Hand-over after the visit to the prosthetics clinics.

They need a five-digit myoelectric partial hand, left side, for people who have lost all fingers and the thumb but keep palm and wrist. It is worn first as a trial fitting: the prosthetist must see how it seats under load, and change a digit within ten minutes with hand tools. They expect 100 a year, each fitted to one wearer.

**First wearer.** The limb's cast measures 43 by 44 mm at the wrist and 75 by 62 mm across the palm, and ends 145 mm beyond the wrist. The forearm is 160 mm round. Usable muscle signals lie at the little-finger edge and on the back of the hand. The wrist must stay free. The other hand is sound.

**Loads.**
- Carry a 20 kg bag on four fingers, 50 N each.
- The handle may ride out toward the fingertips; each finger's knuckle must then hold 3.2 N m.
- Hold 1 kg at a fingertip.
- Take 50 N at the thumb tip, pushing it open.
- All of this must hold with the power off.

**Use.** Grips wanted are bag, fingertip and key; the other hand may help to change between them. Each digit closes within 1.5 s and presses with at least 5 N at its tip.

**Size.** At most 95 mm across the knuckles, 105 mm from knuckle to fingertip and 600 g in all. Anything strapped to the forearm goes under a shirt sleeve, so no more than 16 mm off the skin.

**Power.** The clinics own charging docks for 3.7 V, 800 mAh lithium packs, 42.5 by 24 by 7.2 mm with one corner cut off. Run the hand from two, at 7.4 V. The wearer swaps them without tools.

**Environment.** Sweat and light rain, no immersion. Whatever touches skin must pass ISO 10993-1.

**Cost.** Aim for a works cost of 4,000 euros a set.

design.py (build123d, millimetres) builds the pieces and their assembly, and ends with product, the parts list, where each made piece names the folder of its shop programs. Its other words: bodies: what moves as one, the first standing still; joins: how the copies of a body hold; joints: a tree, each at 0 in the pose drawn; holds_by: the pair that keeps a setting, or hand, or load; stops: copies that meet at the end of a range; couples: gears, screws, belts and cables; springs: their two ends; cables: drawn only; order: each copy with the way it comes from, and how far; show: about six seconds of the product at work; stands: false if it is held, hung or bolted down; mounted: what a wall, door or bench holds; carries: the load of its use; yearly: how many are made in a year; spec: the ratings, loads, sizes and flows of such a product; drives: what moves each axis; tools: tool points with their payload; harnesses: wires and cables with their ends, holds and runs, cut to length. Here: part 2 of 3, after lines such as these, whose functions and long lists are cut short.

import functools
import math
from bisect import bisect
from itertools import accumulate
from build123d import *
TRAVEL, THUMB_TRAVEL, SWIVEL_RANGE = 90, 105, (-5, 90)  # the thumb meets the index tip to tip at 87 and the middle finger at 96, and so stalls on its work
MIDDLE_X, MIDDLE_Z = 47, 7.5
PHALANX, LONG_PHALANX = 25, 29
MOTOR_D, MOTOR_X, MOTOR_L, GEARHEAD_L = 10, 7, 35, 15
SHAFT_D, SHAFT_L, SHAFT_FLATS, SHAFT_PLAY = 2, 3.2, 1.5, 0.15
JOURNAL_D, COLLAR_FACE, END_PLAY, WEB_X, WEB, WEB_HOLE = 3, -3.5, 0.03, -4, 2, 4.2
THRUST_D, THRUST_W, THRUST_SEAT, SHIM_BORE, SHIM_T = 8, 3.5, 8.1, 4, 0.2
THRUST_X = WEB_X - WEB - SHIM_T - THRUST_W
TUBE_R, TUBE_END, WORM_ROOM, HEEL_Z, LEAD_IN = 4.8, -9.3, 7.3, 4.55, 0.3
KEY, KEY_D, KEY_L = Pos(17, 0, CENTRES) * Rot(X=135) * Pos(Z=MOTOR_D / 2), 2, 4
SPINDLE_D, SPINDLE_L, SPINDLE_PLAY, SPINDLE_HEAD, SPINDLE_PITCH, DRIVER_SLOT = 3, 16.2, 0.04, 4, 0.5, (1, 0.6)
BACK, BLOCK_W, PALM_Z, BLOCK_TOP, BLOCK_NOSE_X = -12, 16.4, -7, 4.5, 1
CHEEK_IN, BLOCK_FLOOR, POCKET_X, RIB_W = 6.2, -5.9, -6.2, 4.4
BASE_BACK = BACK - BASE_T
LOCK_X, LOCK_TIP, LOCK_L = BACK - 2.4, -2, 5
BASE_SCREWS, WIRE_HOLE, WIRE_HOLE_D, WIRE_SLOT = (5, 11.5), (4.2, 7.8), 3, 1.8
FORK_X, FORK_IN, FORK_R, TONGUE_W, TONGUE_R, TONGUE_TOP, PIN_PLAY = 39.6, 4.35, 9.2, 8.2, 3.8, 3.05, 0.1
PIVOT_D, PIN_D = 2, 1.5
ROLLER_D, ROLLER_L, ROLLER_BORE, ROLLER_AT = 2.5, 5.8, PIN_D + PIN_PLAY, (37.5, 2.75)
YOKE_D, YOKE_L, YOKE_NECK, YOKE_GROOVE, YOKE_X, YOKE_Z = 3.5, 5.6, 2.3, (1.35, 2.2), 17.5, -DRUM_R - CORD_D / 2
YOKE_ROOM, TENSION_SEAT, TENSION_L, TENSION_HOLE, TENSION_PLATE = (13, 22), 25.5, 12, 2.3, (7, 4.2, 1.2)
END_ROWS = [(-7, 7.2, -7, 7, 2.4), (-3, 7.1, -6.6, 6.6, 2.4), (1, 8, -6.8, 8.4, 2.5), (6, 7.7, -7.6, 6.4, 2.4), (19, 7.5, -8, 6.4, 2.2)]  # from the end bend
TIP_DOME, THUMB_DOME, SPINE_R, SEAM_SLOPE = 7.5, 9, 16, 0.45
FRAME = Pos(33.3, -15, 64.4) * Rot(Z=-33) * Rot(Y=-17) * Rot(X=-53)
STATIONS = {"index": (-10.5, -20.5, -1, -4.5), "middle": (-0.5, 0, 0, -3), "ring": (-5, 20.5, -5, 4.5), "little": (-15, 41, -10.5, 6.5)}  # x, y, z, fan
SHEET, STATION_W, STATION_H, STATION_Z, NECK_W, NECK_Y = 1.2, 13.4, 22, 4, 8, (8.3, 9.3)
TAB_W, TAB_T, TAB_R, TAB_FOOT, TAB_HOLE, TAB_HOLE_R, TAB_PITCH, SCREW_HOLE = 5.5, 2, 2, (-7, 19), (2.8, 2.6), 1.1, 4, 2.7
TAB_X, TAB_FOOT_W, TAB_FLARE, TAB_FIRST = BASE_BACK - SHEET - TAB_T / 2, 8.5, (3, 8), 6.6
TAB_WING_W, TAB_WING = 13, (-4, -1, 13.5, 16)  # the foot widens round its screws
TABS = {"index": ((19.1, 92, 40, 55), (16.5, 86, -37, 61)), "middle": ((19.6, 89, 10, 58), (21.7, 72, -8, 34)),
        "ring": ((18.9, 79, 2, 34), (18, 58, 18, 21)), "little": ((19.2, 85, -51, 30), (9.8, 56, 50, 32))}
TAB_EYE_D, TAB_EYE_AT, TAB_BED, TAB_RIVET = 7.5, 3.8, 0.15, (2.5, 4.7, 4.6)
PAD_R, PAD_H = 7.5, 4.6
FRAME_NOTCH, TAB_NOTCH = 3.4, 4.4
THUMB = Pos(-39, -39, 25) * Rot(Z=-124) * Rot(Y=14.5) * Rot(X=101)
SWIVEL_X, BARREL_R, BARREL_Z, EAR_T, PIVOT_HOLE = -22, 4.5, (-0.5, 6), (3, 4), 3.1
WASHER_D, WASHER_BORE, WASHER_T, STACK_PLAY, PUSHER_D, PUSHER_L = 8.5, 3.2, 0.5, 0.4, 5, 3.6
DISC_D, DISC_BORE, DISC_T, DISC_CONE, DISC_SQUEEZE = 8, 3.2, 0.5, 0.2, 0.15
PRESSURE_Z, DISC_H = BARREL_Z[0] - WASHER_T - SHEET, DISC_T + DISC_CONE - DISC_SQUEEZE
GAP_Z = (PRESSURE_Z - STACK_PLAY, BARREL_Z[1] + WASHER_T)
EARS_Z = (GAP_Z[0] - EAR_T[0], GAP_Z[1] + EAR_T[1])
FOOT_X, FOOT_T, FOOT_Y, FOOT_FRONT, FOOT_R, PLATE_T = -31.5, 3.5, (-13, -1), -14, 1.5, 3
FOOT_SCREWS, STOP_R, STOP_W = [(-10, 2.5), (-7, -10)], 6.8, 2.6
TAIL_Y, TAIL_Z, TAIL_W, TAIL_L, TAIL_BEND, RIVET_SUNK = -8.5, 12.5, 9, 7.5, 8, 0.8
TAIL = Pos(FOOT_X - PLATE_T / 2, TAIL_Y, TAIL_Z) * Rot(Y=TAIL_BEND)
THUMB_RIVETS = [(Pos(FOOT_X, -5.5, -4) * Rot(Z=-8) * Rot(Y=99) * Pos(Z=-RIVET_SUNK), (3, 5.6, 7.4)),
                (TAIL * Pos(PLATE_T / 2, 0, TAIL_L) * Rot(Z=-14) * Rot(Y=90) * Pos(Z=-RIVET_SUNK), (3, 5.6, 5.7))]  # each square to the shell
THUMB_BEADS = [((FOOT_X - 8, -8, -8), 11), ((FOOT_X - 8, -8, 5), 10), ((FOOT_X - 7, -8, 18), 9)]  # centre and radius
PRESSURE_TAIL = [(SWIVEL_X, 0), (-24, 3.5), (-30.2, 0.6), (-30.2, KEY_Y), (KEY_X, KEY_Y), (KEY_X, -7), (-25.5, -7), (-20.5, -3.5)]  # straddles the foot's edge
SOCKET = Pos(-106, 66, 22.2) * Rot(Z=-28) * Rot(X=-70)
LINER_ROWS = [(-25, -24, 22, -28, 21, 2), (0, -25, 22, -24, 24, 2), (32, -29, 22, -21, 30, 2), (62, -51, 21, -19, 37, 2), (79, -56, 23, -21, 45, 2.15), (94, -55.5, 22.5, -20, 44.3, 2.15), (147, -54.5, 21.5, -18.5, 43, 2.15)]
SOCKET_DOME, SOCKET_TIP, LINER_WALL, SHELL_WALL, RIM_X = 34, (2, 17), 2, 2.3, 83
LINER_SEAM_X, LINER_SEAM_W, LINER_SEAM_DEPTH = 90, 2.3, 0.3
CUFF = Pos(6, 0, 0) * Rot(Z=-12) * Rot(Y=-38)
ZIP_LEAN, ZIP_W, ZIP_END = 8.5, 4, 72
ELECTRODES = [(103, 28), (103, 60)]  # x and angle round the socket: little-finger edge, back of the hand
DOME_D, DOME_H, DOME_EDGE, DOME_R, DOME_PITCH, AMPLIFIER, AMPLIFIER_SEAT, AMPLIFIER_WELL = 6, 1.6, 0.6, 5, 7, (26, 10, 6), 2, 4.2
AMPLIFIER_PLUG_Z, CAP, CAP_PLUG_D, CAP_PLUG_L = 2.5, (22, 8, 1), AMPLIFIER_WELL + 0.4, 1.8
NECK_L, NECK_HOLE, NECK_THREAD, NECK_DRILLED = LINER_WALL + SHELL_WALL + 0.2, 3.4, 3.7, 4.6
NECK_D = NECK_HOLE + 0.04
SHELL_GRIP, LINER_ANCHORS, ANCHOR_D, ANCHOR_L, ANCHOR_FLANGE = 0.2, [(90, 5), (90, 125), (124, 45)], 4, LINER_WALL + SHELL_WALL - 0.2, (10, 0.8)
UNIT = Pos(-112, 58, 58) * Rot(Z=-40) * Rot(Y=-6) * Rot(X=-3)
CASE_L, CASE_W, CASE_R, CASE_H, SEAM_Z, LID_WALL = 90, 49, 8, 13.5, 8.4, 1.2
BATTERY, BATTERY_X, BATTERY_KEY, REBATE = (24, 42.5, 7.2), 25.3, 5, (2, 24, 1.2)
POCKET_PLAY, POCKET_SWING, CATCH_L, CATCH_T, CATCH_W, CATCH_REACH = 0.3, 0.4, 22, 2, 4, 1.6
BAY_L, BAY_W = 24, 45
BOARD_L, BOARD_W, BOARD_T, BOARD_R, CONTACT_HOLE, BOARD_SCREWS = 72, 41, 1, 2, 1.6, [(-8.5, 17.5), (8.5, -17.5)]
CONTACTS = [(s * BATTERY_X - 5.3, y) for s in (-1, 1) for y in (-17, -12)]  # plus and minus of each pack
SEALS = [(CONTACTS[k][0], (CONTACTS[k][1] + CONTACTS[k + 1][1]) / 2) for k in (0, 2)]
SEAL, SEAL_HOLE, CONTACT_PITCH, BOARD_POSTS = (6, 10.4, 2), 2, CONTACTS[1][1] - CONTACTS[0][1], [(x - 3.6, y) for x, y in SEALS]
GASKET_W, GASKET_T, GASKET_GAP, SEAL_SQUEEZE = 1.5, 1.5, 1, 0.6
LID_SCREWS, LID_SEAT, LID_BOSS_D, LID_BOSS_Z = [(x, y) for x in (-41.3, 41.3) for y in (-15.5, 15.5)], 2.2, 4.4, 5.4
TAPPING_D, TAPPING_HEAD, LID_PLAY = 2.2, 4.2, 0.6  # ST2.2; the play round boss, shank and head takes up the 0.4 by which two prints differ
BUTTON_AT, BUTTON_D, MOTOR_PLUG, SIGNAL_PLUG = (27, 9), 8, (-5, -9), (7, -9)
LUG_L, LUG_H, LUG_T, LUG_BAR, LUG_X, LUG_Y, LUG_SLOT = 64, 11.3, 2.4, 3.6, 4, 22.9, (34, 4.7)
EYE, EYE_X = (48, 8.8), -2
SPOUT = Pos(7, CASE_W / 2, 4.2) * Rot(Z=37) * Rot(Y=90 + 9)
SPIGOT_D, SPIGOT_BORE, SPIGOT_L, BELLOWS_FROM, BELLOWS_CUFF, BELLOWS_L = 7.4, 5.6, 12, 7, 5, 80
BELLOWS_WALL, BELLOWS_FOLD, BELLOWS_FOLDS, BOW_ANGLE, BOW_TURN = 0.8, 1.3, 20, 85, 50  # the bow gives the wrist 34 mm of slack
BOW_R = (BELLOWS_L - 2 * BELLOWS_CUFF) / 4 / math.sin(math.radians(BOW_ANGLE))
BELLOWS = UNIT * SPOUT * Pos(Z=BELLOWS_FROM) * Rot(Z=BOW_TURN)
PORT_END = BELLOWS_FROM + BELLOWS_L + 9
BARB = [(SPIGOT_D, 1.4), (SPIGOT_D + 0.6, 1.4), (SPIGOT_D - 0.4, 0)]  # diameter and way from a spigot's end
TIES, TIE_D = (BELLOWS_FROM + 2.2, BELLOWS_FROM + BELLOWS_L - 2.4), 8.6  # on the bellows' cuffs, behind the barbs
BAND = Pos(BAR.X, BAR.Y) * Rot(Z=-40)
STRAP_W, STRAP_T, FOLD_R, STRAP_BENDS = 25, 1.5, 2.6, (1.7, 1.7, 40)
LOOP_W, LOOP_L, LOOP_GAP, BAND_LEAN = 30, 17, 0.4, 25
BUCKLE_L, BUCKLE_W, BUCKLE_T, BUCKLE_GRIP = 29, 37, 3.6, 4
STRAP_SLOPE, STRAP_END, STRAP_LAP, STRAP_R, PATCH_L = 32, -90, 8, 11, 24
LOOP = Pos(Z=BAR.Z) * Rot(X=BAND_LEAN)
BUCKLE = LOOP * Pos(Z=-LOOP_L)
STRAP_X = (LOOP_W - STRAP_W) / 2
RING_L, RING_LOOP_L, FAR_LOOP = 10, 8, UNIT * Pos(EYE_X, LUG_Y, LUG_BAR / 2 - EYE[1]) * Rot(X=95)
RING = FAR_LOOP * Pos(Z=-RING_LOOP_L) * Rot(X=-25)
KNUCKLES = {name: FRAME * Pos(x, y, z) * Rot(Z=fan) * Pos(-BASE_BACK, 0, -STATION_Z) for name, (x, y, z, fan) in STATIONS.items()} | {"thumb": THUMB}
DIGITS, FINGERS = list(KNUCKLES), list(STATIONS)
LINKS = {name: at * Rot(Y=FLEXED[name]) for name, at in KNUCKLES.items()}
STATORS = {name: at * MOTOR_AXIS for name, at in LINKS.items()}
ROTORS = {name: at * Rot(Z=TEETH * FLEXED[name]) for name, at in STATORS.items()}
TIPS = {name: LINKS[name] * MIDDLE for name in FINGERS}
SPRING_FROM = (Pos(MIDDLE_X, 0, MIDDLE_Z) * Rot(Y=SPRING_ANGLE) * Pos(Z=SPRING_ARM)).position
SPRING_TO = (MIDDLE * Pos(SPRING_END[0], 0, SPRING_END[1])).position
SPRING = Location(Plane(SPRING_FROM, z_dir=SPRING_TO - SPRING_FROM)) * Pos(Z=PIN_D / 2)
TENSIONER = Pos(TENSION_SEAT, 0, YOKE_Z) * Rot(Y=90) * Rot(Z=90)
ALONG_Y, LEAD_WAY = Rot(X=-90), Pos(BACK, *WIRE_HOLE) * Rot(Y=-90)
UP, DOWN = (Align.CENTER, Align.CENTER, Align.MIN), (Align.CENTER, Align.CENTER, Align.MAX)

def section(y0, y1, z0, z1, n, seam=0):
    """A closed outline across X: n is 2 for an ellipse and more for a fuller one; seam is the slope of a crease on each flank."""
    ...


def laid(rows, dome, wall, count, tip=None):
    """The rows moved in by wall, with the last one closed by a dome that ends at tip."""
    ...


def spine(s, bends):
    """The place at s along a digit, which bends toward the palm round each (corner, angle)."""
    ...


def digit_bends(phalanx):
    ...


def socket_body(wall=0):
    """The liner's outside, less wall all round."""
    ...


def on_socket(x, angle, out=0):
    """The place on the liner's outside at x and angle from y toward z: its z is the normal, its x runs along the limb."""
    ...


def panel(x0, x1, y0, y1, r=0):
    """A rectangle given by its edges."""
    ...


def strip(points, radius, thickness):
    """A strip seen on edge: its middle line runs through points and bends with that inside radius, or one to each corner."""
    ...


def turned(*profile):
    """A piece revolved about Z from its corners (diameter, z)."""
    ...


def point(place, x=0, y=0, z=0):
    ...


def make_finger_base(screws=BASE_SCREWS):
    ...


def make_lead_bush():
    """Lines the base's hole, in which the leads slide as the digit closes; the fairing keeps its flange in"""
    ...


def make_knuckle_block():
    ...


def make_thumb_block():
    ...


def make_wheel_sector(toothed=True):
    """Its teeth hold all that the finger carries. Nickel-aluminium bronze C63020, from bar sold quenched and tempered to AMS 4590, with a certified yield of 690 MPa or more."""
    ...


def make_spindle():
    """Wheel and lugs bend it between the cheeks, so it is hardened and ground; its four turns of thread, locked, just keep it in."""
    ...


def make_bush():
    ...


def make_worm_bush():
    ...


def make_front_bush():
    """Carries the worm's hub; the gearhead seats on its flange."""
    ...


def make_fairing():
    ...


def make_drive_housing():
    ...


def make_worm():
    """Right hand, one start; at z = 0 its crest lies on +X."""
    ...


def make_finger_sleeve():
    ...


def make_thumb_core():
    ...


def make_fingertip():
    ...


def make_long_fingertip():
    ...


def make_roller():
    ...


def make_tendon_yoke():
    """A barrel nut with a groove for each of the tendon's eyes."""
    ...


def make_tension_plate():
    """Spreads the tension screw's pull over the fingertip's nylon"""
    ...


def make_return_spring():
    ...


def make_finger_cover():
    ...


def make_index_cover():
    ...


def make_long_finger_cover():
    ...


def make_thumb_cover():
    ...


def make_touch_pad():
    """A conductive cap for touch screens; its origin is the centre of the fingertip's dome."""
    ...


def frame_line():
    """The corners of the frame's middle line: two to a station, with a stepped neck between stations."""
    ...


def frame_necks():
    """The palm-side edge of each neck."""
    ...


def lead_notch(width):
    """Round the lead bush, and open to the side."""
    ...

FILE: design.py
def make_knuckle_frame():
    stations = list(STATIONS.values())
    with BuildPart() as part:
        extrude(strip(frame_line(), SHEET, SHEET), 30, dir=(0, 0, 1), both=True)
        with BuildSketch(Plane.YZ):
            with Locations(*[(y, z) for _, y, z, _ in stations]):
                RectangleRounded(STATION_W, STATION_H, 1.5)
            for a, b, z in zip(stations, stations[1:], frame_necks()):
                add(panel(a[1], b[1], z, z + NECK_W))
        extrude(amount=30, both=True, mode=Mode.INTERSECT)
        for x, y, z, fan in stations:
            with BuildSketch(Plane(Pos(x, y, z) * Rot(Z=fan) * Plane.YZ.location)):
                with Locations(*[(0, up - STATION_Z) for up in BASE_SCREWS]):
                    Circle(SCREW_HOLE / 2)
                with Locations((0, -STATION_Z)):
                    add(lead_notch(FRAME_NOTCH))
            extrude(amount=1.5 * SHEET, both=True, mode=Mode.SUBTRACT)
    return part.part


def tab_legs(name):
    """The place of each leg's end, in the digit's frame: x runs out along the leg, z away from the other leg."""
    return [Pos(TAB_X, 0, z) * Rot(Y=-side * (90 + bend)) * Pos(X=length) * Rot(X=90 + side * 90) for side, z, (length, bend, *_) in zip((-1, 1), TAB_FOOT, TABS[name])]


def tab_holes(length):
    """How far each perforation lies from the end of a leg. The last, beside the eye's bend, is drilled after bending"""
    return [length - TAB_FIRST - k * TAB_PITCH for k in range(int((length - TAB_FIRST) / TAB_PITCH))]


def ankle(skew, angle):
    """Where the eye's bend begins, from the leg's end; y runs along the bend."""
    return Pos(X=-(TAB_R + TAB_T / 2) * math.tan(math.radians(angle / 2)) / math.cos(math.radians(skew))) * Rot(Z=skew)


def sole(skew, angle):
    """Where that bend ends."""
    return ankle(skew, angle) * Pos(Z=TAB_R + TAB_T / 2) * Rot(Y=-angle) * Pos(Z=-TAB_R - TAB_T / 2)


def eye_outline(skew):
    """The eye's centre, and the corners of its neck, from the end of the bend."""
    half, y = TAB_W / 2 / math.cos(math.radians(skew)), -0.6 * TAB_EYE_AT * math.tan(math.radians(skew))
    return (TAB_EYE_AT, y), [(0, half), (0, -half), (TAB_EYE_AT, y - TAB_EYE_D / 2), (TAB_EYE_AT, y + TAB_EYE_D / 2)]


def tab_rivets(name):
    return [leg * sole(skew, angle) * Pos(*eye_outline(skew)[0], TAB_T / 2) for leg, (_, _, skew, angle) in zip(tab_legs(name), TABS[name])]


def tab_wings():
    """The corners (y, z) of the foot's wide part."""
    edge = [(width / 2, z) for width, z in zip((TAB_FOOT_W, TAB_WING_W, TAB_WING_W, TAB_FOOT_W), TAB_WING)]
    return edge + [(-y, z) for y, z in reversed(edge)]


@functools.cache
def tab(name, drilled=True):
    """At the palm-side screw, 50 N near the knuckle bend the foot with 115 MPa, and at the middle joint with 195. Tabs and frame are of 301 sheet, quarter hard, with a certified yield of 515 MPa or more."""
    palm, back = [((leg * Pos(X=TAB_W)).position.X, (leg * Pos(X=TAB_W)).position.Z) for leg in tab_legs(name)]
    with BuildPart() as part:
        extrude(Plane.XZ * strip([palm, *[(TAB_X, z) for z in TAB_FOOT], back], TAB_R, TAB_T), TAB_FOOT_W / 2, dir=(0, 1, 0), both=True)
        for leg, (length, _, skew, angle) in zip(tab_legs(name), TABS[name]):
            with BuildSketch(Plane(leg)):
                Polygon((TAB_W + 1, TAB_W / 2), (TAB_W + 1, TAB_FOOT_W / 2), (TAB_FLARE[0] - length, TAB_FOOT_W / 2), (TAB_FLARE[1] - length, TAB_W / 2), align=None)
                mirror(about=Plane.XZ)
                for k, s in enumerate(reversed(tab_holes(length))):
                    with Locations((-s, 0)):
                        RectangleRounded(*TAB_HOLE, TAB_HOLE_R) if k else Circle(TAB_HOLE[1] / 2)
                add(ankle(skew, angle) * panel(0, 2 * TAB_W, -2 * TAB_W, 2 * TAB_W))
            extrude(amount=0.6 * TAB_T, both=True, mode=Mode.SUBTRACT)
            bend, (centre, neck) = leg * ankle(skew, angle), eye_outline(skew)
            with BuildSketch(Plane(bend * Plane.YZ.location)):
                Rectangle(2 * neck[0][1], TAB_T)
            revolve(axis=Axis((0, 0, TAB_R + TAB_T / 2), (0, -1, 0)).located(bend), revolution_arc=angle)
            with BuildSketch(Plane(leg * sole(skew, angle))):
                Polygon(*neck, align=None)
                with Locations(centre):
                    Circle(TAB_EYE_D / 2)
            extrude(amount=TAB_T / 2, both=True)
        if drilled:
            with Locations(*tab_rivets(name)):
                CounterSinkHole(TAB_RIVET[0] / 2, TAB_RIVET[1] / 2, TAB_T + 1, 90)
        with BuildSketch(Plane.YZ.offset(TAB_X)):
            Polygon(*tab_wings(), align=None)
        extrude(amount=TAB_T / 2, both=True)
        with BuildSketch(Plane.YZ.offset(TAB_X)):
            add(lead_notch(TAB_NOTCH))
            with Locations(*[(0, z) for z in BASE_SCREWS]):
                Circle(SCREW_HOLE / 2)
        extrude(amount=TAB_T, both=True, mode=Mode.SUBTRACT)
    return part.part


def make_index_tab():
    return tab("index")


def make_middle_tab():
    return tab("middle")


def make_ring_tab():
    return tab("ring")


def make_little_tab():
    return tab("little")


def make_thumb_base():
    """A finger base with a barrel on its back; two noses on the barrel meet the bracket's foot at the ends of the swing."""
    opposed = 180 + math.degrees(math.acos((SWIVEL_X - FOOT_X - FOOT_T - STOP_W / 2) / STOP_R)) - SWIVEL_RANGE[0]
    lateral = 180 - math.degrees(math.asin((FOOT_Y[1] + STOP_W / 2) / STOP_R)) - SWIVEL_RANGE[1]
    with BuildPart() as part:
        add(make_finger_base(screws=()))
        with BuildSketch(Plane.XY.offset(BARREL_Z[0])):
            add(panel(SWIVEL_X, BASE_BACK, -BARREL_R - 1.4, BARREL_R + 1.4))
            with GridLocations(0, 2 * BARREL_R + 10, 1, 2):
                add(panel(BASE_BACK - 10, BASE_BACK, -5, 5, 1.6), mode=Mode.SUBTRACT)
            with Locations(*[Pos(X=SWIVEL_X) * Rot(Z=turn) for turn in (opposed, lateral)]):
                SlotCenterPoint((STOP_R / 2, 0), (0, 0), STOP_W)
            with Locations((SWIVEL_X, 0)):
                Circle(BARREL_R)
                Circle(PIVOT_HOLE / 2, mode=Mode.SUBTRACT)
        extrude(amount=BARREL_Z[1] - BARREL_Z[0])
    return part.part


def make_thumb_bracket():
    with BuildPart() as part:
        with BuildSketch(Plane.XY.offset(EARS_Z[0])):
            add(panel(FOOT_X, FOOT_X + FOOT_T, *FOOT_Y))
            with BuildLine(mode=Mode.PRIVATE) as arm:
                Line((SWIVEL_X, 0), (FOOT_X + 1, sum(FOOT_Y) / 2))
            SlotArc(arm.wire(), 2 * BARREL_R)
            add(panel(FOOT_X - 10, FOOT_X, -20, 20), mode=Mode.SUBTRACT)
        extrude(amount=EARS_Z[1] - EARS_Z[0])
        extrude(Plane.XY.offset(FOOT_FRONT) * panel(FOOT_X, FOOT_X + FOOT_T, *FOOT_Y), EARS_Z[0] - FOOT_FRONT)
        fillet(part.edges().filter_by(Axis.X).group_by(Axis.Z)[0], FOOT_R)
        with BuildSketch(Plane.XY.offset(GAP_Z[0])):
            add(panel(FOOT_X, 0, -20, 20))
            add(panel(FOOT_X, FOOT_X + FOOT_T, *FOOT_Y), mode=Mode.SUBTRACT)
        extrude(amount=GAP_Z[1] - GAP_Z[0], mode=Mode.SUBTRACT)
        with Locations((SWIVEL_X, 0, 0)):
            Cylinder(PUSHER_D / 2, 20, align=DOWN, mode=Mode.SUBTRACT)
            Cylinder(3 / 2, 20, align=UP, mode=Mode.SUBTRACT)  # M3
        with Locations(Pos(SWIVEL_X, 0, EARS_Z[1] - EAR_T[1] / 2) * ALONG_Y):
            Cylinder(2 / 2, 6, align=UP, mode=Mode.SUBTRACT)  # M2, locks the friction setting
        with Locations(*[Pos(FOOT_X, y, z) * Rot(Y=90) for y, z in FOOT_SCREWS]):
            Cylinder(SCREW_HOLE / 2, FOOT_T, align=UP, mode=Mode.SUBTRACT)
    return part.part


def make_friction_washer():
    """A lining, bonded to each end of the barrel."""
    return tube(WASHER_BORE, WASHER_D, WASHER_T)


def make_pressure_plate():
    with BuildPart() as part:
        with BuildSketch():
            Polygon(*PRESSURE_TAIL, align=None)
            with Locations((SWIVEL_X, 0)):
                Circle(WASHER_D / 2)
                Circle(WASHER_BORE / 2, mode=Mode.SUBTRACT)
        extrude(amount=SHEET)
    return part.part


def pusher_outline():
    d = PUSHER_D - SPINDLE_PLAY
    return [(d - 2 * LEAD_IN, 0), (d, -LEAD_IN), (d, -PUSHER_L)]


def make_pressure_sleeve():
    """Slides in the front ear, so that the screw clamps the barrel without bending the fork."""
    return turned((PIVOT_HOLE, 0), *pusher_outline(), (PIVOT_HOLE, -PUSHER_L))


def plate_outline():
    """The corners (y, z) of the thumb plate, as far as the centre of its tail's round end."""
    near, far = FOOT_Y
    return [(near, FOOT_FRONT), (far, FOOT_FRONT), (far, BARREL_Z[1]), (near + TAIL_W, EARS_Z[1]), (near + TAIL_W, TAIL_Z + TAIL_L), (near, TAIL_Z + TAIL_L)]


@functools.cache
def thumb_plate_blank():
    middle, end = FOOT_X - PLATE_T / 2, (TAIL * Pos(Z=TAIL_L + TAIL_W)).position
    with BuildPart() as part:
        extrude(Plane.XZ * strip([(middle, FOOT_FRONT), (middle, TAIL_Z), (end.X, end.Z)], PLATE_T, PLATE_T), 20, dir=(0, 1, 0), both=True)
        with BuildSketch(Plane.YZ.offset(FOOT_X)) as outline:
            Polygon(*plate_outline(), align=None)
            fillet(outline.vertices().group_by(Axis.Y)[0], FOOT_R)
            with Locations((TAIL_Y, TAIL_Z + TAIL_L)):
                Circle(TAIL_W / 2)
        extrude(amount=2 * PLATE_T, both=True, mode=Mode.INTERSECT)
    return part.part


def make_thumb_plate():
    with BuildPart() as part:
        add(thumb_plate_blank())
        with BuildSketch(Plane.YZ.offset(FOOT_X)):
            with Locations(*FOOT_SCREWS):
                Circle(2.5 / 2)  # M2.5
        extrude(amount=-PLATE_T, mode=Mode.SUBTRACT)
        add([at * rivet_hole(*size) for at, size in THUMB_RIVETS], mode=Mode.SUBTRACT)
    return part.part


def resin_pad(digit, beads, *held):
    """Beads of adhesive round what they hold, down to the shell, which is abraded and primed for them; in the digit's frame."""
    with BuildPart() as part:
        for centre, radius in beads:
            with Locations(centre):
                Sphere(radius, rotation=(0, 90, 0))
        add(KNUCKLES[digit].inverse() * SOCKET * socket_body(-SHELL_WALL), mode=Mode.SUBTRACT)
        for solid in held:
            add(solid, mode=Mode.SUBTRACT)
    return part.solids().sort_by(SortBy.VOLUME)[-1]


def make_tab_pad(name, leg):
    rivet = tab_rivets(name)[leg]
    return resin_pad(name, [(rivet * Pos(-1, 0, PAD_H - PAD_R - TAB_T - TAB_BED), PAD_R)], tab(name, drilled=False), rivet * Cylinder(TAB_RIVET[0] / 2, TAB_RIVET[2], align=DOWN))


def make_thumb_pad():
    above = Solid.make_box(20, 40, 60, Plane((FOOT_X - 1, -25, -25)))
    return resin_pad("thumb", THUMB_BEADS, thumb_plate_blank(), above, *[at * Cylinder(d / 2, length, align=DOWN) for at, (d, _, length) in THUMB_RIVETS])


def shell_rivets():
    """The place and size of each rivet, in the socket's frame."""
    rivets = [(KNUCKLES[name] * at, TAB_RIVET) for name in FINGERS for at in tab_rivets(name)] + [(THUMB * at, size) for at, size in THUMB_RIVETS]
    return [(SOCKET.inverse() * at, size) for at, size in rivets]


# ---------------------------------------------------------------- socket
def dome_places():
    """Where each electrode's three necks leave the liner's inside."""
    return [on_socket(x, angle, -LINER_WALL) * Pos(X=k * DOME_PITCH) for x, angle in ELECTRODES for k in (-1, 0, 1)]


def anchor_places():
    return [on_socket(x, angle, -LINER_WALL) for x, angle in LINER_ANCHORS]


def zip_slit():
    with BuildPart() as part:
        with Locations(Rot(Y=-ZIP_LEAN) * Pos(ZIP_END - 50, -40)):
            Box(100, 60, ZIP_W)
    return part.part


def liner_seam():
    """A shallow band round the hand, just inside the shell's rim."""
    _, *root = min(laid(LINER_ROWS, SOCKET_DOME, LINER_SEAM_DEPTH, 400, SOCKET_TIP), key=lambda row: abs(row[0] - LINER_SEAM_X - LINER_SEAM_W / 2))
    ring = Face(Wire.make_circle(80, Plane.YZ)) - Face(section(*root))
    return Pos(X=LINER_SEAM_X) * Solid.extrude(ring.face(), (LINER_SEAM_W, 0, 0))


def make_liner():
    with BuildPart() as part:
        add(socket_body())
        split(bisect_by=Plane(CUFF * Rot(Y=90)))
        add(socket_body(LINER_WALL), mode=Mode.SUBTRACT)
        add([zip_slit(), liner_seam()], mode=Mode.SUBTRACT)
        with Locations(*dome_places()):
            Cylinder(NECK_HOLE / 2, 3 * LINER_WALL, mode=Mode.SUBTRACT)
        with Locations(*anchor_places()):
            Cylinder(ANCHOR_D / 2, 3 * LINER_WALL, mode=Mode.SUBTRACT)
    return part.part

def make_shell():
    """It is formed over the liner, and grips it all round."""
    with BuildPart() as part:
        add(socket_body(-SHELL_WALL))
        split(bisect_by=Plane.YZ.offset(RIM_X))
        add(socket_body(SHELL_GRIP), mode=Mode.SUBTRACT)
        for places, d in ((dome_places(), NECK_HOLE), (anchor_places(), ANCHOR_D + PIN_PLAY)):
            with Locations(*places):
                Cylinder(d / 2, 2 * NECK_L, align=UP, mode=Mode.SUBTRACT)
        add([at * rivet_hole(*size) for at, size in shell_rivets()], mode=Mode.SUBTRACT)
    return part.part


def anchor_outline():
    flange, thick = ANCHOR_FLANGE
    return [(ANCHOR_D - 2 * LEAD_IN, ANCHOR_L), (ANCHOR_D, ANCHOR_L - LEAD_IN), (ANCHOR_D, 0), (flange, 0), (flange, -thick)]


def make_liner_anchor():
    """A flanged nut that is drawn into the liner. With the electrodes' necks, 200 N of pull are 22 N a hole; the silicone tears at 50."""
    return turned((2.5, ANCHOR_L), *anchor_outline(), (2.5, -ANCHOR_FLANGE[1]))  # M2.5


def make_zip():
    """Chain, slider and puller, in the plane of the liner's slit."""
    crest = lambda x, out: (Rot(Y=ZIP_LEAN) * on_socket(x, 180, out))
    stops = range(-4, ZIP_END, 8)
    with BuildPart() as part:
        with BuildSketch():
            with BuildLine():
                top, under = [Spline(*[tuple(crest(x, out).position)[:2] for x in stops]) for out in (0.2, -1.6)]
                Line(top @ 0, under @ 0)
                Line(top @ 1, under @ 1)
            make_face()
        extrude(amount=ZIP_W / 2, both=True)
        with BuildSketch(Plane(crest(ZIP_END - 8, 0.05))):
            SlotOverall(12, 7)
        extrude(amount=2.4)
        with BuildSketch(Plane(crest(ZIP_END - 8, 1.2))):
            with Locations((-9, 0)):
                SlotOverall(14, 5)
            with Locations((-12, 0)):
                SlotOverall(5, 2.4, mode=Mode.SUBTRACT)
        extrude(amount=0.9)
    return part.part


def make_electrode_dome():
    """Its neck is knurled into the shell, and a screw from outside draws it against the amplifier's contact."""
    with BuildPart() as part:
        with BuildSketch(Plane.XZ):
            with BuildLine():
                Polyline((0, -DOME_H), (0, NECK_L), (NECK_D / 2 - 0.2, NECK_L), (NECK_D / 2, NECK_L - LEAD_IN), (NECK_D / 2, 0), (DOME_D / 2, 0), (DOME_D / 2, -DOME_EDGE))
                RadiusArc((DOME_D / 2, -DOME_EDGE), (0, -DOME_H), DOME_R)
            make_face()
        revolve(axis=Axis.Z)
        with Locations((0, 0, NECK_L)):
            CounterBoreHole(1.6 / 2, 2 / 2, NECK_THREAD, NECK_DRILLED)  # M2
    return part.part


def make_amplifier():
    with BuildPart() as part:
        Box(*AMPLIFIER, align=UP)
        fillet(part.edges().filter_by(Axis.Z), 2.5)
        fillet(part.faces().sort_by(Axis.Z)[-1].edges(), 0.8)
        with Locations(*[(k * DOME_PITCH, 0, AMPLIFIER[2]) for k in (-1, 0, 1)]):
            CounterBoreHole(2.2 / 2, AMPLIFIER_WELL / 2, AMPLIFIER[2] - AMPLIFIER_SEAT)
        with Locations((-AMPLIFIER[0] / 2, 0, AMPLIFIER_PLUG_Z)):
            Box(5.2, 4.2, 3, mode=Mode.SUBTRACT)  # socket for JST SH, 3 ways
    return part.part


def make_electrode_cap():
    """The screws are the amplifier's inputs: a plug seals each head in its well, against touch and wet"""
    with BuildPart() as part:
        with BuildSketch():
            SlotOverall(*CAP[:2])
        extrude(amount=CAP[2])
        fillet(part.faces().sort_by(Axis.Z)[-1].edges(), 0.5)
        with GridLocations(DOME_PITCH, 0, 3, 1):
            Cylinder(CAP_PLUG_D / 2, CAP_PLUG_L, align=DOWN)
        chamfer(part.edges().group_by(Axis.Z)[0], LEAD_IN)
    return part.part


def make_cable_port():
    """The bellows' end fitting, with a saddle that is bonded to the shell; in the spout's frame"""
    end = BELLOWS_FROM + BELLOWS_L
    with BuildPart() as part:
        add(turned((0, end - BELLOWS_CUFF), *[(d, end - BELLOWS_CUFF + back) for d, back in BARB[::-1]], (SPIGOT_D, end), (0, end)))
        with BuildSketch(Plane.XY.offset(end)):
            SlotCenterPoint((2.5, -5), (0, 0), 10)
        extrude(amount=PORT_END - end)
        add((UNIT * SPOUT).inverse() * SOCKET * socket_body(-SHELL_WALL), mode=Mode.SUBTRACT)
        with Locations((0, 0, end)):
            Cylinder(SPIGOT_BORE / 2, 30, mode=Mode.SUBTRACT)
    return part.part


def bow(share):
    """The place at that share of the bellows' bow, with z along it: four arcs, out and back."""
    place = Pos(Z=BELLOWS_CUFF)
    for k, side in enumerate((1, -1, -1, 1)):
        place = place * Pos(X=side * BOW_R) * Rot(Y=side * BOW_ANGLE * min(max(4 * share - k, 0), 1)) * Pos(X=-side * BOW_R)
    return place


def bellows_body(wall):
    """The bellows' inside, grown by wall."""
    neck, count = SPIGOT_D / 2 - 0.05 + wall, 2 * BELLOWS_FOLDS
    rings = [(Pos(), neck), *[(bow(k / count), neck + BELLOWS_FOLD * (k % 2)) for k in range(count + 1)], (Pos(Z=BELLOWS_L), neck)]
    return Solid.make_loft([at * Rot(Z=90) * Wire.make_circle(r) for at, r in rings], ruled=True)


def make_bellows():
    with BuildPart() as part:
        add(bellows_body(BELLOWS_WALL))
        add(bellows_body(0), mode=Mode.SUBTRACT)
    return part.part


# ---------------------------------------------------------------- forearm unit
def battery_outline(long, wide):
    """One corner is cut off, so that a pack goes in only the right way round."""
    with BuildSketch() as sketch:
        Rectangle(long, wide)
        chamfer(sketch.vertices().sort_by(Axis((0, 0, 0), (1, 1, 0)))[-1], BATTERY_KEY)
        fillet(sketch.vertices(), 2)
    return sketch.sketch


def make_case():
    long, wide, high = BATTERY
    inner, outer = BATTERY_X - long / 2 - POCKET_PLAY, BATTERY_X + long / 2 + POCKET_PLAY + POCKET_SWING
    with BuildPart() as part:
        with BuildSketch():
            RectangleRounded(CASE_L, CASE_W, CASE_R)
        extrude(amount=SEAM_Z)
        chamfer(part.faces().sort_by(Axis.Z)[0].edges(), 0.4)
        for side, x, length, height in ((1, LUG_X, LUG_L, LUG_H), (-1, EYE_X, *EYE)):  # for 30 mm webbing: the buckle's lug, and the ring's
            with BuildSketch(Plane.XZ.offset(side * LUG_Y)) as lug:
                with Locations((x, -height / 2)):
                    Trapezoid(length, height, 78)
                fillet(lug.vertices().group_by(Axis.Y)[0], 1.5)
                with Locations((x, LUG_BAR + LUG_SLOT[1] / 2 - height)):
                    RectangleRounded(*LUG_SLOT, 2, mode=Mode.SUBTRACT)
            extrude(amount=LUG_T / 2, both=True)
        add(SPOUT * turned((0, -4), (SPIGOT_D, -4), *[(d, SPIGOT_L - back) for d, back in BARB], (0, SPIGOT_L)))
        split(bisect_by=Plane.XY.offset(SEAM_Z), keep=Keep.BOTTOM)
        with BuildSketch():  # the batteries go in from the wrist side
            with GridLocations(inner + outer, 0, 2, 1):
                add(battery_outline(outer - inner, wide + 2 * POCKET_PLAY))
        extrude(amount=high + POCKET_PLAY, mode=Mode.SUBTRACT)
        for turn in (Rot(Z=0), Rot(Z=180)):  # each is hooked under a ledge and swung in past a tongue, which a nail draws back with 4 N; strain 1.2%
            with BuildSketch(Plane(turn)):
                add(panel(outer - 1, outer + CATCH_T + 2, -CATCH_L / 2, CATCH_L / 2 + 1, 0.5))
                add(panel(outer, outer + CATCH_T, -CATCH_L, CATCH_L / 2), mode=Mode.SUBTRACT)
            extrude(amount=high + POCKET_PLAY, mode=Mode.SUBTRACT)
            with Locations(turn * Pos(outer + CATCH_T / 2, 0, high + POCKET_PLAY)):
                Box(CATCH_T + 1, CATCH_L, 1, align=DOWN, mode=Mode.SUBTRACT)
            with BuildSketch(Plane(turn * Pos(Y=CATCH_L / 2) * Rot(X=90))):
                Polygon((outer, 0), (outer, REBATE[2]), (outer - CATCH_REACH, REBATE[2]), (outer - CATCH_REACH + REBATE[2], 0), align=None)
            extrude(amount=CATCH_W)
            extrude(turn * panel(inner - 0.5, inner + CATCH_REACH, -CATCH_L / 2, CATCH_L / 2, 0.5), REBATE[2])
        with BuildSketch(Plane.XY.offset(1.2)):  # bay for the plugs
            RectangleRounded(BAY_L, BAY_W, 2)
            for x, y in BOARD_SCREWS:
                with Locations((x + math.copysign(2, x), y + math.copysign(2, y))):
                    RectangleRounded(9, 9, 2.5, mode=Mode.SUBTRACT)
        extrude(amount=SEAM_Z, mode=Mode.SUBTRACT)
        with Locations(SPOUT * Pos(Z=-7)):
            Cylinder(SPIGOT_BORE / 2, 20, align=UP, mode=Mode.SUBTRACT)
        with Locations(*[(x, y, SEAM_Z) for x, y in BOARD_SCREWS]):
            Hole(1.7 / 2, 6.5)
        with BuildSketch(Plane.XY.offset(SEAM_Z)):
            with Locations(*SEALS):
                RectangleRounded(SEAL[0] + 0.2, SEAL[1] + 0.2, 2)
        extrude(amount=-2, mode=Mode.SUBTRACT)
        with Locations(*[Pos(x, y) * Rot(X=180) for x, y in LID_SCREWS]):
            CounterBoreHole((TAPPING_D + LID_PLAY) / 2, (TAPPING_HEAD + LID_PLAY) / 2, LID_SEAT)
        with Locations(*[(x, y, LID_BOSS_Z) for x, y in LID_SCREWS]):
            Cylinder((LID_BOSS_D + LID_PLAY) / 2, SEAM_Z, align=UP, mode=Mode.SUBTRACT)
    return part.part


def make_lid():
    with BuildPart() as part:
        with BuildSketch(Plane.XY.offset(SEAM_Z + GASKET_GAP)):
            RectangleRounded(CASE_L, CASE_W, CASE_R)
        extrude(amount=CASE_H - SEAM_Z - GASKET_GAP)
        fillet(part.faces().sort_by(Axis.Z)[-1].edges(), 4)
        offset(amount=-LID_WALL, openings=part.faces().sort_by(Axis.Z)[0])
        with Locations(*[(x, y, LID_BOSS_Z) for x, y in LID_SCREWS]):  # the bosses stand in the case, locate the lid and set the gasket's squeeze
            roof = CASE_H - LID_WALL - LID_BOSS_Z
            Cylinder(LID_BOSS_D / 2, roof + 0.1, align=UP)
            Cylinder(1.7 / 2, roof, align=UP, mode=Mode.SUBTRACT)
        with Locations(*[(x, y, SEAM_Z + BOARD_T) for x, y in BOARD_POSTS]):  # posts back the board against contacts and seals
            Cylinder(2.4 / 2, CASE_H - LID_WALL / 2 - SEAM_Z - BOARD_T, align=UP)
        with Locations((*BUTTON_AT, CASE_H)):
            Hole(BUTTON_D / 2 + 0.2)
    return part.part


def make_lid_gasket():
    with BuildPart() as part:
        with BuildSketch():
            RectangleRounded(CASE_L, CASE_W, CASE_R)
            offset(amount=-GASKET_W, mode=Mode.SUBTRACT)
        extrude(amount=GASKET_T)
    return part.part


def make_contact_seal():
    """Closed-cell sponge between board and pack: it shuts each contact in by itself, and presses the pack on its catch."""
    with BuildPart() as part:
        with BuildSketch():
            RectangleRounded(*SEAL[:2], 2)
            with GridLocations(0, CONTACT_PITCH, 1, 2):
                Circle(SEAL_HOLE / 2, mode=Mode.SUBTRACT)
        extrude(amount=SEAL[2])
    return part.part


def make_button():
    """A translucent key that stands on the board over the switch and its light"""
    flange, top = CASE_H - LID_WALL - SEAM_Z - BOARD_T + 0.1, CASE_H - SEAM_Z - BOARD_T + 0.2
    return turned((0, 2), (3, 2), (3.2, flange - 0.8), (10.6, flange - 0.8), (10.8, 0), (12.8, 0), (12.6, flange), (BUTTON_D, flange), (BUTTON_D - 0.2, top), (0, top))


def make_control_board():
    with BuildPart() as part:
        with BuildSketch():
            RectangleRounded(BOARD_L, BOARD_W, BOARD_R)
            with Locations(*BOARD_SCREWS):
                Circle(SCREW_HOLE / 2, mode=Mode.SUBTRACT)
            with Locations(*CONTACTS):
                Circle(CONTACT_HOLE / 2, mode=Mode.SUBTRACT)
        extrude(amount=BOARD_T)
    return part.part


def make_battery():
    long, wide, high = BATTERY
    with BuildPart() as part:
        extrude(battery_outline(long, wide), high)
        chamfer(part.faces().sort_by(Axis.Z)[-1].edges(), 1.5)
        with GridLocations(long - REBATE[0], 0, 2, 1):
            Box(*REBATE, align=UP, mode=Mode.SUBTRACT)
    return part.part


def make_contact_pin():
    """Its barrel passes through the board. The plunger is drawn as the pack holds it, pressed in by half of its 1.4 mm stroke."""
    reach, barrel = BATTERY[2] - SEAM_Z, CONTACT_HOLE - 0.1
    return turned((0, reach), (1, reach), (1, -0.3), (2, -0.3), (2, 0), (barrel, 0), (barrel, 3.4), (0, 3.4))


# ---------------------------------------------------------------- band
def webbing_loop(length):
    """Webbing round a lug's bar, which is its origin, and the bar of buckle or ring."""
    with BuildPart() as part:
        with BuildSketch(Plane.YZ):
            with Locations((0, -length / 2)):
                SlotCenterToCenter(length, 2 * (FOLD_R + STRAP_T), rotation=90)
                SlotCenterToCenter(length, 2 * FOLD_R, rotation=90, mode=Mode.SUBTRACT)
                Rectangle(10, LOOP_GAP, align=(Align.MIN, Align.CENTER), mode=Mode.SUBTRACT)  # the ends butt and are sewn together at the back
        extrude(amount=LOOP_W / 2, both=True)
    return part.part


def make_strap_loop():
    return webbing_loop(LOOP_L)


def make_ring_loop():
    return webbing_loop(RING_LOOP_L)


def make_buckle():
    """Its origin is the middle of the upper bar."""
    with BuildPart() as part:
        with BuildSketch(Plane.XZ) as outline:
            add(panel(-BUCKLE_W / 2 - BUCKLE_GRIP, BUCKLE_W / 2, -BUCKLE_L - 1.8, 1.8))
            grip, *corners = outline.vertices().sort_by(Axis((0, 0, 0), (1, 1, 0)))
            fillet(corners, 3)
            fillet(outline.vertices().sort_by_distance(grip)[0], 13)
        extrude(amount=BUCKLE_T / 2, both=True)
        fillet(part.faces().filter_by(Axis.Y).edges(), 1)
        with BuildSketch(Plane.XZ):
            for x, z, webbing in ((0, -3.7, LOOP_W), (STRAP_X, 3.7 - BUCKLE_L, STRAP_W)):
                with Locations((x, z)):
                    RectangleRounded(webbing + 2, 3.8, 0.8)
        extrude(amount=BUCKLE_T, both=True, mode=Mode.SUBTRACT)
        add(Pos(-9, 0, -BUCKLE_L / 2) * Rot(X=90) * turned((0, 0), (8, 0), (8, 2.6), (6, 3.4), (0, 3.4)))  # thumb stud
    return part.part


def make_strap_ring():
    """Its origin is the middle of the sewn bar; beside the loop, the slot passes the strap with its hook patch."""
    with BuildPart() as part:
        extrude(Plane.XZ * panel(-BUCKLE_W / 2, BUCKLE_W / 2, -RING_L - 1.8, 1.8, 3), BUCKLE_T / 2, both=True)
        fillet(part.faces().filter_by(Axis.Y).edges(), 1)
        with BuildSketch(Plane.XZ):
            add(panel(-LOOP_W / 2 - 1, LOOP_W / 2 + 1, 1.8 - RING_L, -1.8, 0.8))
        extrude(amount=BUCKLE_T, both=True, mode=Mode.SUBTRACT)
    return part.part


def strap_line():
    bar = BUCKLE * Pos(Z=-BUCKLE_L)
    down, r = Pos(bar.position) * Rot(X=STRAP_SLOPE), FOLD_R + STRAP_T / 2
    lap, under, over = [point(down, 0, y, z)[1:] for y, z in ((-STRAP_LAP, -r), (r, -r), (r, r))]
    foot = over[0] - (over[1] - STRAP_T / 2) / math.tan(math.radians(STRAP_SLOPE))
    return [tuple(lap), tuple(under), tuple(over), (foot, STRAP_T / 2), (STRAP_END, STRAP_T / 2)]


def make_strap():
    with BuildPart() as part:
        extrude(Plane.YZ * strip(strap_line(), STRAP_BENDS, STRAP_T), STRAP_W, dir=(1, 0, 0), both=True)
        extrude(panel(-STRAP_W / 2, STRAP_W / 2, STRAP_END, 60, STRAP_R), 40, both=True, mode=Mode.INTERSECT)
    return part.part


def make_hook_patch():
    with BuildPart() as part:
        with BuildSketch() as outline:
            add(panel(-STRAP_W / 2, STRAP_W / 2, 0, PATCH_L))
            fillet(outline.vertices().group_by(Axis.Y)[0], STRAP_R)
        extrude(amount=STRAP_T)
    return part.part


# ---------------------------------------------------------------- bought parts
def tube(bore, d, length, z=0):
    return turned((bore, z), (d, z), (d, z + length), (bore, z + length))


def make_gearmotor():
    seam, end = MOTOR_X + GEARHEAD_L, MOTOR_X + MOTOR_L
    return turned((SHAFT_D + 0.04, MOTOR_X), (MOTOR_D - 0.4, MOTOR_X), (MOTOR_D, MOTOR_X + 0.2), (MOTOR_D, seam - 0.2), (MOTOR_D - 0.4, seam), (MOTOR_D, seam + 0.2),
                  (MOTOR_D, end - 0.4), (MOTOR_D - 0.8, end), (0, end), (0, MOTOR_X + 4), (SHAFT_D + 0.04, MOTOR_X + 4))


def make_gearmotor_shaft():
    d, end = SHAFT_D - 0.01, MOTOR_X - SHAFT_L
    with BuildPart() as part:
        add(turned((0, end), (d - 0.4, end), (d, end + 0.2), (d, MOTOR_X + 3.95), (0, MOTOR_X + 3.95)))
        with BuildSketch(Plane.XY.offset(end)):
            add(panel(SHAFT_FLATS / 2, SHAFT_D, -SHAFT_D, SHAFT_D))
            mirror(about=Plane.YZ)
        extrude(amount=SHAFT_L, mode=Mode.SUBTRACT)
    return part.part


def make_pin(d, length):
    """ISO 2338, or ISO 8734 if hardened."""
    return turned((0, 0), (0.8 * d, 0), (d, 0.1 * d), (d, length - 0.1 * d), (0.8 * d, length), (0, length))


def make_screw(d, length, head, key, tip=None):
    """The shank runs down from z = 0; head: its corners (diameter, z), none on a set screw."""
    top = head[-1][1] if head else 0
    with BuildPart() as part:
        add(turned((0, -length), *(tip or [(0.76 * d, -length), (d, 0.12 * d - length)]), (d, 0), *head, (0, top)))
        with BuildSketch(Plane.XY.offset(top)):
            if tip:
                Rectangle(key, 0.5)
                Rectangle(0.5, key)
            else:
                RegularPolygon(key / 2, 6, major_radius=False)
        extrude(amount=-0.55 * top if head else -0.39 * length, mode=Mode.SUBTRACT)
    return part.part


def make_tapping_screw(length):
    return make_screw(TAPPING_D, length, [(TAPPING_HEAD, 0), (TAPPING_HEAD, 1.05), (2.8, 1.83)], 2.2, [(0.4, -length), (TAPPING_D, 1.76 - length)])


def make_button_screw(length):
    return make_screw(2.5, length, [(4.7, 0), (4.7, 0.2), (4.3, 0.56), (3.3, 1.1), (1.9, 1.4)], 1.5)


def make_cable_tie():
    with BuildPart() as part:
        add(tube(TIE_D, TIE_D + 2, 2.5, -1.25))
        with Locations((TIE_D / 2 + 1.9, 0)):
            Box(3.6, 5, 4.7)
    return part.part


def make_worm_screw():
    """ISO 7045."""
    return make_screw(2, 3, [(4, 0), (4, 0.7), (2.4, 1.6)], 2, [(1.52, -3), (2, -2.76)])


def make_rivet(d, head, length):
    """As set, flush in a 90 degree countersink at each end; it runs down from z = 0."""
    cone = (head - d) / 2
    return turned((0, -length), (head, -length), (d, cone - length), (d, -cone), (head, 0), (0, 0))


def rivet_hole(d, head, length):
    """Its countersinks run on past the heads, out of faces that slope."""
    return Pos(Z=2) * make_rivet(d, head + 4, length + 4)


def make_cap_screw(d, length):
    """ISO 4762."""
    head, key = {2: (3.8, 1.5), 3: (5.5, 2.5)}[d]
    return make_screw(d, length, [(head, 0), (head, 0.9 * d), (head - d / 6, d)], key)


def make_disc_spring():
    """Unloaded, with its outer edge on z = 0."""
    return turned((DISC_D, 0), (DISC_D, DISC_T), (DISC_BORE, DISC_T + DISC_CONE), (DISC_BORE, DISC_CONE))


TOUCH = spine(MIDDLE_X + PHALANX + END_ROWS[-1][0] - TIP_DOME, digit_bends(PHALANX)) * Pos(Z=-0.8) * Rot(Y=125)
AMPLIFIERS = [SOCKET * on_socket(x, angle, NECK_L - LINER_WALL) for x, angle in ELECTRODES]
BOARD = UNIT * Pos(Z=SEAM_Z)
SWIVEL = THUMB * Pos(X=SWIVEL_X)
SHORT = [name for name in FINGERS if name != "middle"]

if __name__ == "__main__":
    def copies(piece, places, within=Location()):
        return [place * within * piece for place in places]

    knuckles, links, stators, rotors, tips = [list(places.values()) for places in (KNUCKLES, LINKS, STATORS, ROTORS, TIPS)]
    assembly = Compound(children=[
        SOCKET * make_liner(),  # Liner-1
        SOCKET * make_shell(),  # Shell-1
        SOCKET * Rot(Y=-ZIP_LEAN) * make_zip(),  # Zip-1
        *copies(make_electrode_dome(), [SOCKET * at for at in dome_places()]),  # Electrode dome
        *copies(make_amplifier(), AMPLIFIERS),  # Amplifier
        *copies(make_cap_screw(2, 5), [SOCKET * at for at in dome_places()], Pos(Z=NECK_L + AMPLIFIER_SEAT)),  # Electrode screw
        *copies(make_electrode_cap(), AMPLIFIERS, Pos(Z=AMPLIFIER[2])),  # Electrode cap
        *copies(make_liner_anchor(), [SOCKET * at for at in anchor_places()]),  # Liner anchor
        *copies(tube(2.7, 6, 0.5), [SOCKET * at for at in anchor_places()], Pos(Z=LINER_WALL + SHELL_WALL)),  # Anchor washer
        *copies(make_button_screw(5), [SOCKET * at for at in anchor_places()], Pos(Z=LINER_WALL + SHELL_WALL + 0.5)),  # Anchor screw
        FRAME * make_knuckle_frame(),  # Knuckle frame-1
        KNUCKLES["index"] * make_index_tab(),  # Index tab-1
        KNUCKLES["middle"] * make_middle_tab(),  # Middle tab-1
        KNUCKLES["ring"] * make_ring_tab(),  # Ring tab-1
        KNUCKLES["little"] * make_little_tab(),  # Little tab-1
        KNUCKLES["index"] * make_tab_pad("index", 0),  # Index palm pad-1
        KNUCKLES["middle"] * make_tab_pad("middle", 0),  # Middle palm pad-1
        KNUCKLES["ring"] * make_tab_pad("ring", 0),  # Ring palm pad-1
        KNUCKLES["little"] * make_tab_pad("little", 0),  # Little palm pad-1
        KNUCKLES["index"] * make_tab_pad("index", 1),  # Index back pad-1
        KNUCKLES["middle"] * make_tab_pad("middle", 1),  # Middle back pad-1
        KNUCKLES["ring"] * make_tab_pad("ring", 1),  # Ring back pad-1
        KNUCKLES["little"] * make_tab_pad("little", 1),  # Little back pad-1
        *copies(make_rivet(*TAB_RIVET), [KNUCKLES[name] * at for name in FINGERS for at in tab_rivets(name)]),  # Tab rivet
        *copies(make_finger_base(), knuckles[:4]),  # Finger base
        *copies(make_button_screw(6), [at * Pos(TAB_X - TAB_T / 2, 0, z) for at in knuckles[:4] for z in BASE_SCREWS], Rot(Y=-90)),  # Base screw
        THUMB * make_thumb_pad(),  # Thumb pad-1
        THUMB * make_thumb_plate(),  # Thumb plate-1
        THUMB * THUMB_RIVETS[0][0] * make_rivet(*THUMB_RIVETS[0][1]),  # Thumb front rivet-1
        THUMB * THUMB_RIVETS[1][0] * make_rivet(*THUMB_RIVETS[1][1]),  # Thumb rear rivet-1
        THUMB * make_thumb_bracket(),  # Thumb bracket-1
        *copies(make_button_screw(6), [THUMB * Pos(FOOT_X + FOOT_T, y, z) for y, z in FOOT_SCREWS], Rot(Y=90)),  # Bracket screw
        THUMB * make_thumb_base(),  # Thumb base-1
        *copies(make_friction_washer(), [SWIVEL * Pos(Z=z) for z in (BARREL_Z[0] - WASHER_T, BARREL_Z[1])]),  # Friction washer
        THUMB * Pos(Z=PRESSURE_Z) * make_pressure_plate(),  # Pressure plate-1
        SWIVEL * Pos(Z=PRESSURE_Z) * make_pressure_sleeve(),  # Pressure sleeve-1
        *copies(make_disc_spring(), [SWIVEL * Pos(Z=PRESSURE_Z - PUSHER_L - DISC_H) * Rot(X=turn) for turn in (0, 180)]),  # Disc spring
        SWIVEL * Pos(Z=PRESSURE_Z - PUSHER_L - 2 * DISC_H) * Rot(X=180) * make_cap_screw(3, 18),  # Pivot screw-1
        SWIVEL * Pos(0, 4.5, EARS_Z[1] - EAR_T[1] / 2) * ALONG_Y * make_screw(2, 3, [], 0.9),  # Pivot lock screw-1
        *copies(make_screw(3, LOCK_L, [], 1.5), knuckles, Pos(LOCK_X, 0, LOCK_TIP - LOCK_L) * Rot(X=180)),  # Digit screw
        *copies(make_lead_bush(), knuckles, LEAD_WAY),  # Lead bush
        *copies(make_knuckle_block(), knuckles[:4]),  # Knuckle block
        THUMB * make_thumb_block(),  # Thumb block-1
        *copies(make_wheel_sector(), knuckles),  # Wheel sector
        *copies(make_spindle(), knuckles, ALONG_Y),  # Spindle
        *copies(make_fairing(), knuckles),  # Fairing
        *copies(make_drive_housing(), links),  # Drive housing
        *copies(make_bush(), [at * Rot(X=turn) for at in links for turn in (-90, 90)]),  # Bush
        *copies(make_gearmotor(), stators),  # Gearmotor
        *copies(make_gearmotor_shaft(), rotors),  # Gearmotor shaft
        *copies(make_worm(), rotors),  # Worm
        *copies(make_worm_bush(), stators),  # Worm bush
        *copies(make_front_bush(), stators),  # Front bush
        *copies(tube(SHIM_BORE, THRUST_D, SHIM_T), stators, Pos(Z=THRUST_X + THRUST_W)),  # Thrust shim
        *copies(tube(JOURNAL_D + 0.2, THRUST_D, THRUST_W - 1, 1), stators, Pos(Z=THRUST_X)),  # Thrust housing race
        *copies(tube(JOURNAL_D + 0.02, THRUST_D - 0.2, 1), rotors, Pos(Z=THRUST_X)),  # Thrust shaft race
        *copies(make_worm_screw(), rotors, Pos(Z=THRUST_X) * Rot(X=180)),  # Worm screw
        *copies(make_finger_sleeve(), links[:4]),  # Finger sleeve
        LINKS["thumb"] * make_thumb_core(),  # Thumb core-1
        *copies(make_pin(KEY_D, KEY_L), links, KEY),  # Sleeve pin
        *copies(make_fingertip(), [TIPS[name] for name in SHORT]),  # Fingertip
        TIPS["middle"] * make_long_fingertip(),  # Long fingertip-1
        *copies(make_tendon_yoke(), tips, Pos(YOKE_X, 0, YOKE_Z) * ALONG_Y),  # Tendon yoke
        *copies(make_tension_plate(), tips, TENSIONER),  # Tension plate
        *copies(make_cap_screw(2, TENSION_L), tips, TENSIONER * Pos(Z=SHEET)),  # Tension screw
        *copies(make_pin(PIVOT_D, 14), tips, ALONG_Y * Pos(Z=-7)),  # Middle pin
        *copies(make_roller(), links[:4], Pos(ROLLER_AT[0], -ROLLER_L / 2, ROLLER_AT[1]) * ALONG_Y),  # Roller
        *copies(make_pin(PIN_D, 12), links[:4], Pos(ROLLER_AT[0], -6, ROLLER_AT[1]) * ALONG_Y),  # Roller pin
        *copies(make_pin(PIN_D, 12), links[:4], Pos(SPRING_FROM) * ALONG_Y * Pos(Z=-6)),  # Sleeve spring pin
        *copies(make_pin(PIN_D, 10), links[:4], Pos(SPRING_TO) * ALONG_Y * Pos(Z=-5)),  # Tip spring pin
        *copies(make_return_spring(), links[:4], SPRING),  # Return spring
        LINKS["index"] * make_index_cover(),  # Index cover-1
        *copies(make_finger_cover(), [LINKS["ring"], LINKS["little"]]),  # Finger cover
        LINKS["middle"] * make_long_finger_cover(),  # Long finger cover-1
        LINKS["thumb"] * make_thumb_cover(),  # Thumb cover-1
        LINKS["index"] * TOUCH * make_touch_pad(),  # Touch pad-1
        UNIT * make_case(),  # Case-1
        UNIT * make_lid(),  # Lid-1
        BOARD * make_lid_gasket(),  # Lid gasket-1
        *copies(make_contact_seal(), [UNIT * Pos(x, y, BATTERY[2] - SEAL_SQUEEZE) for x, y in SEALS]),  # Contact seal
        BOARD * make_control_board(),  # Control board-1
        BOARD * Pos(*BUTTON_AT, BOARD_T) * make_button(),  # Button-1
        *copies(make_contact_pin(), [BOARD * Pos(x, y) for x, y in CONTACTS]),  # Contact pin

        *copies(make_tapping_screw(6.5), [BOARD * Pos(x, y, BOARD_T) for x, y in BOARD_SCREWS]),  # Board screw
        *copies(make_tapping_screw(9.5), [UNIT * Pos(x, y, LID_SEAT) for x, y in LID_SCREWS], Rot(X=180)),  # Lid screw
        *copies(make_battery(), [UNIT * Pos(X=s * BATTERY_X) for s in (-1, 1)]),  # Battery
        BELLOWS * make_bellows(),  # Bellows-1
        UNIT * SPOUT * make_cable_port(),  # Cable port-1
        *copies(make_cable_tie(), [UNIT * SPOUT * Pos(Z=z) * Rot(Z=90) for z in TIES]),  # Cable tie
        BAND * LOOP * make_strap_loop(),  # Strap loop-1
        FAR_LOOP * Rot(Z=180) * make_ring_loop(),  # Ring loop-1
        RING * make_strap_ring(),  # Strap ring-1
        BAND * BUCKLE * make_buckle(),  # Buckle-1
        BAND * Pos(X=STRAP_X) * make_strap(),  # Strap-1
        BAND * Pos(STRAP_X, STRAP_END, STRAP_T) * make_hook_patch(),  # Hook patch-1
    ])


# ---------------------------------------------------------------- product
def made(material, finish, *names, **more):
    return {name: {"folder": name.lower().replace(" ", "_"), "material": material, "finish": finish, **more} for name in names}


def thread(male, d, pitch, start, end):
    return {"male": male, "d": d, "pitch": pitch, "from": start, "to": end}


GEARMOTOR = ("brushed DC motor 10 mm, 7.4 V 3 W, 21000 rpm, 2.9 ohm, 3.3 mNm/A, with carbon brushes, suppression capacitor, leads, "
             "and 64:1 planetary gearbox of hardened steel for that input speed, shaft with two flats")
THRUST = "miniature thrust ball bearing F3-8M, grooved, 3 x 8 x 3.5, 590 N static"
PADS = [f"{name.title()} {side} pad" for side in ("palm", "back") for name in FINGERS]
PIECES = {
    **made("silicone", "#dcdcd6 rubber", "Liner", "Button", "Electrode cap"),
    **made("PETG", "clear", "Shell"),
    **made("stainless steel 316", "stainless steel", "Electrode dome", "Liner anchor"),
    **made("stainless spring steel 301", "stainless steel", "Knuckle frame", "Index tab", "Middle tab", "Ring tab", "Little tab"),  # quarter hard
    **made("stainless steel 304", "stainless steel", "Thumb plate", "Pressure plate", "Tension plate"),
    **made("aluminium 7075-T6", "nickel", "Finger base", "Thumb base", "Thumb bracket"),
    **made("phenolic laminate", "#3a2c20 plastic", "Friction washer"),
    **made("stainless steel 303", "stainless steel", "Pressure sleeve"),
    **made("aluminium 6061-T6", "#17181a anodised", "Drive housing"),
    **made("aluminium 6061-T6", "#17181a anodised", "Knuckle block", "Thumb block", threads=[thread(False, SPINDLE_HEAD, SPINDLE_PITCH, [0, CHEEK_IN, 0], [0, BLOCK_W / 2, 0])]),
    **made("stainless steel 420", "stainless steel", "Spindle", threads=[thread(True, SPINDLE_HEAD, SPINDLE_PITCH, [0, 0, CHEEK_IN], [0, 0, SPINDLE_L / 2])]),
    **made("bronze CuAl10", "bronze", "Wheel sector"),
    **made("phosphor bronze", "bronze", "Bush", "Worm bush", "Front bush"),
    **made("case-hardening steel 16MnCr5", "steel", "Worm"),
    **made("acetal (POM)", "black plastic", "Lead bush"),
    **made("brass C360", "brass", "Roller", "Tendon yoke"),
    **made("stainless spring steel 301", "stainless steel", "Return spring"),
    **made("PA12", "#141820 paint", "Fairing"),
    **made("PA12", "#1c1d1f plastic", "Finger sleeve", "Thumb core", "Fingertip", "Long fingertip", "Case", "Lid", "Buckle", "Strap ring", "Cable port"),
    **made("silicone", "#222326 rubber", "Index cover", "Finger cover", "Long finger cover", "Thumb cover", "Bellows"),
    **made("foam", "black foam", "Contact seal", "Lid gasket"),
    **made("rubber NBR", "#a8a48e rubber", "Touch pad"),  # a conductive compound
    **made("FR4", "green plastic", "Control board"),
    **made("fabric", "black fabric", "Strap", "Strap loop", "Ring loop", "Hook patch"),
    **{name: {"bought": "two-part epoxy resin adhesive", "material": "epoxy resin", "finish": "#b5ad92 plastic"} for name in [*PADS[1:], "Thumb pad"]},
    "Index palm pad": {"bought": "two-part epoxy resin adhesive, clear", "material": "epoxy resin", "finish": "clear"},
    "Zip": {"bought": "coil zip no. 3, 65 mm, with slider", "material": "polyester fabric", "finish": "#d8d2c0 plastic", "grams": 1.5},
    "Amplifier": {"bought": "myoelectrode amplifier, potted, 3.3 V 1 mA, with DC-blocked inputs and a 3-way socket", "material": "ABS", "finish": "grey plastic", "grams": 2.5},
    "Disc spring": {"bought": "disc spring 8 x 3.2 x 0.5, stainless, 350 N", "material": "stainless spring steel 301", "finish": "stainless steel", "flexible": True},
    "Gearmotor": {"bought": GEARMOTOR, "material": "steel", "finish": "steel", "grams": 15},
    "Gearmotor shaft": {"bought": GEARMOTOR, "material": "steel", "finish": "steel", "grams": 0.17},
    "Thrust housing race": {"bought": THRUST, "material": "bearing steel", "finish": "steel", "grams": 0.35},
    "Thrust shaft race": {"bought": THRUST, "material": "bearing steel", "finish": "steel", "grams": 0.2},
    "Battery": {"bought": "lithium-ion battery pack 3.7 V 800 mAh 5 C, with protection circuit and thermistor", "material": "ABS", "finish": "black plastic", "grams": 17},
    "Contact pin": {"bought": "spring-loaded battery contact pin, 5 A, 1.4 mm stroke, 0.6 N at mid-stroke", "material": "brass", "finish": "gold"},
    "Cable tie": {"bought": "cable tie 2.5 x 100, nylon, 80 N", "material": "pa66", "finish": "black plastic", "grams": 0.3, "flexible": True},
    "Base screw": {"bought": "ISO7380 M2.5x6", "finish": "stainless steel"},
    "Bracket screw": {"bought": "ISO7380 M2.5x6", "finish": "stainless steel"},
    "Anchor screw": {"bought": "ISO7380 M2.5x5", "finish": "stainless steel"},
    "Anchor washer": {"bought": "ISO7089 M2.5", "finish": "stainless steel"},
    "Pivot screw": {"bought": "ISO4762 M3x18", "finish": "stainless steel"},
    "Electrode screw": {"bought": "ISO4762 M2x5", "finish": "stainless steel"},
    "Tension screw": {"bought": "ISO4762 M2x12", "finish": "stainless steel"},
    "Pivot lock screw": {"bought": "ISO4026 M2x3"},
    "Sleeve pin": {"bought": "ISO2338 2x4"},
    "Digit screw": {"bought": "ISO4026 M3x5", "finish": "blackened steel"},
    "Worm screw": {"bought": "ISO7045 M2x3"},
    **{name: {"bought": f"countersunk solid rivet {size}, 90 degrees, tinned copper", "material": "copper", "finish": "nickel", "set": True}
       for name, size in (("Tab rivet", "2.5 x 6"), ("Thumb front rivet", "3 x 10"), ("Thumb rear rivet", "3 x 8"))},
    "Thrust shim": {"bought": "precision shim ring 4 x 8 x 0.2, from a set of 0.1 to 0.3", "material": "stainless spring steel 301", "finish": "stainless steel"},
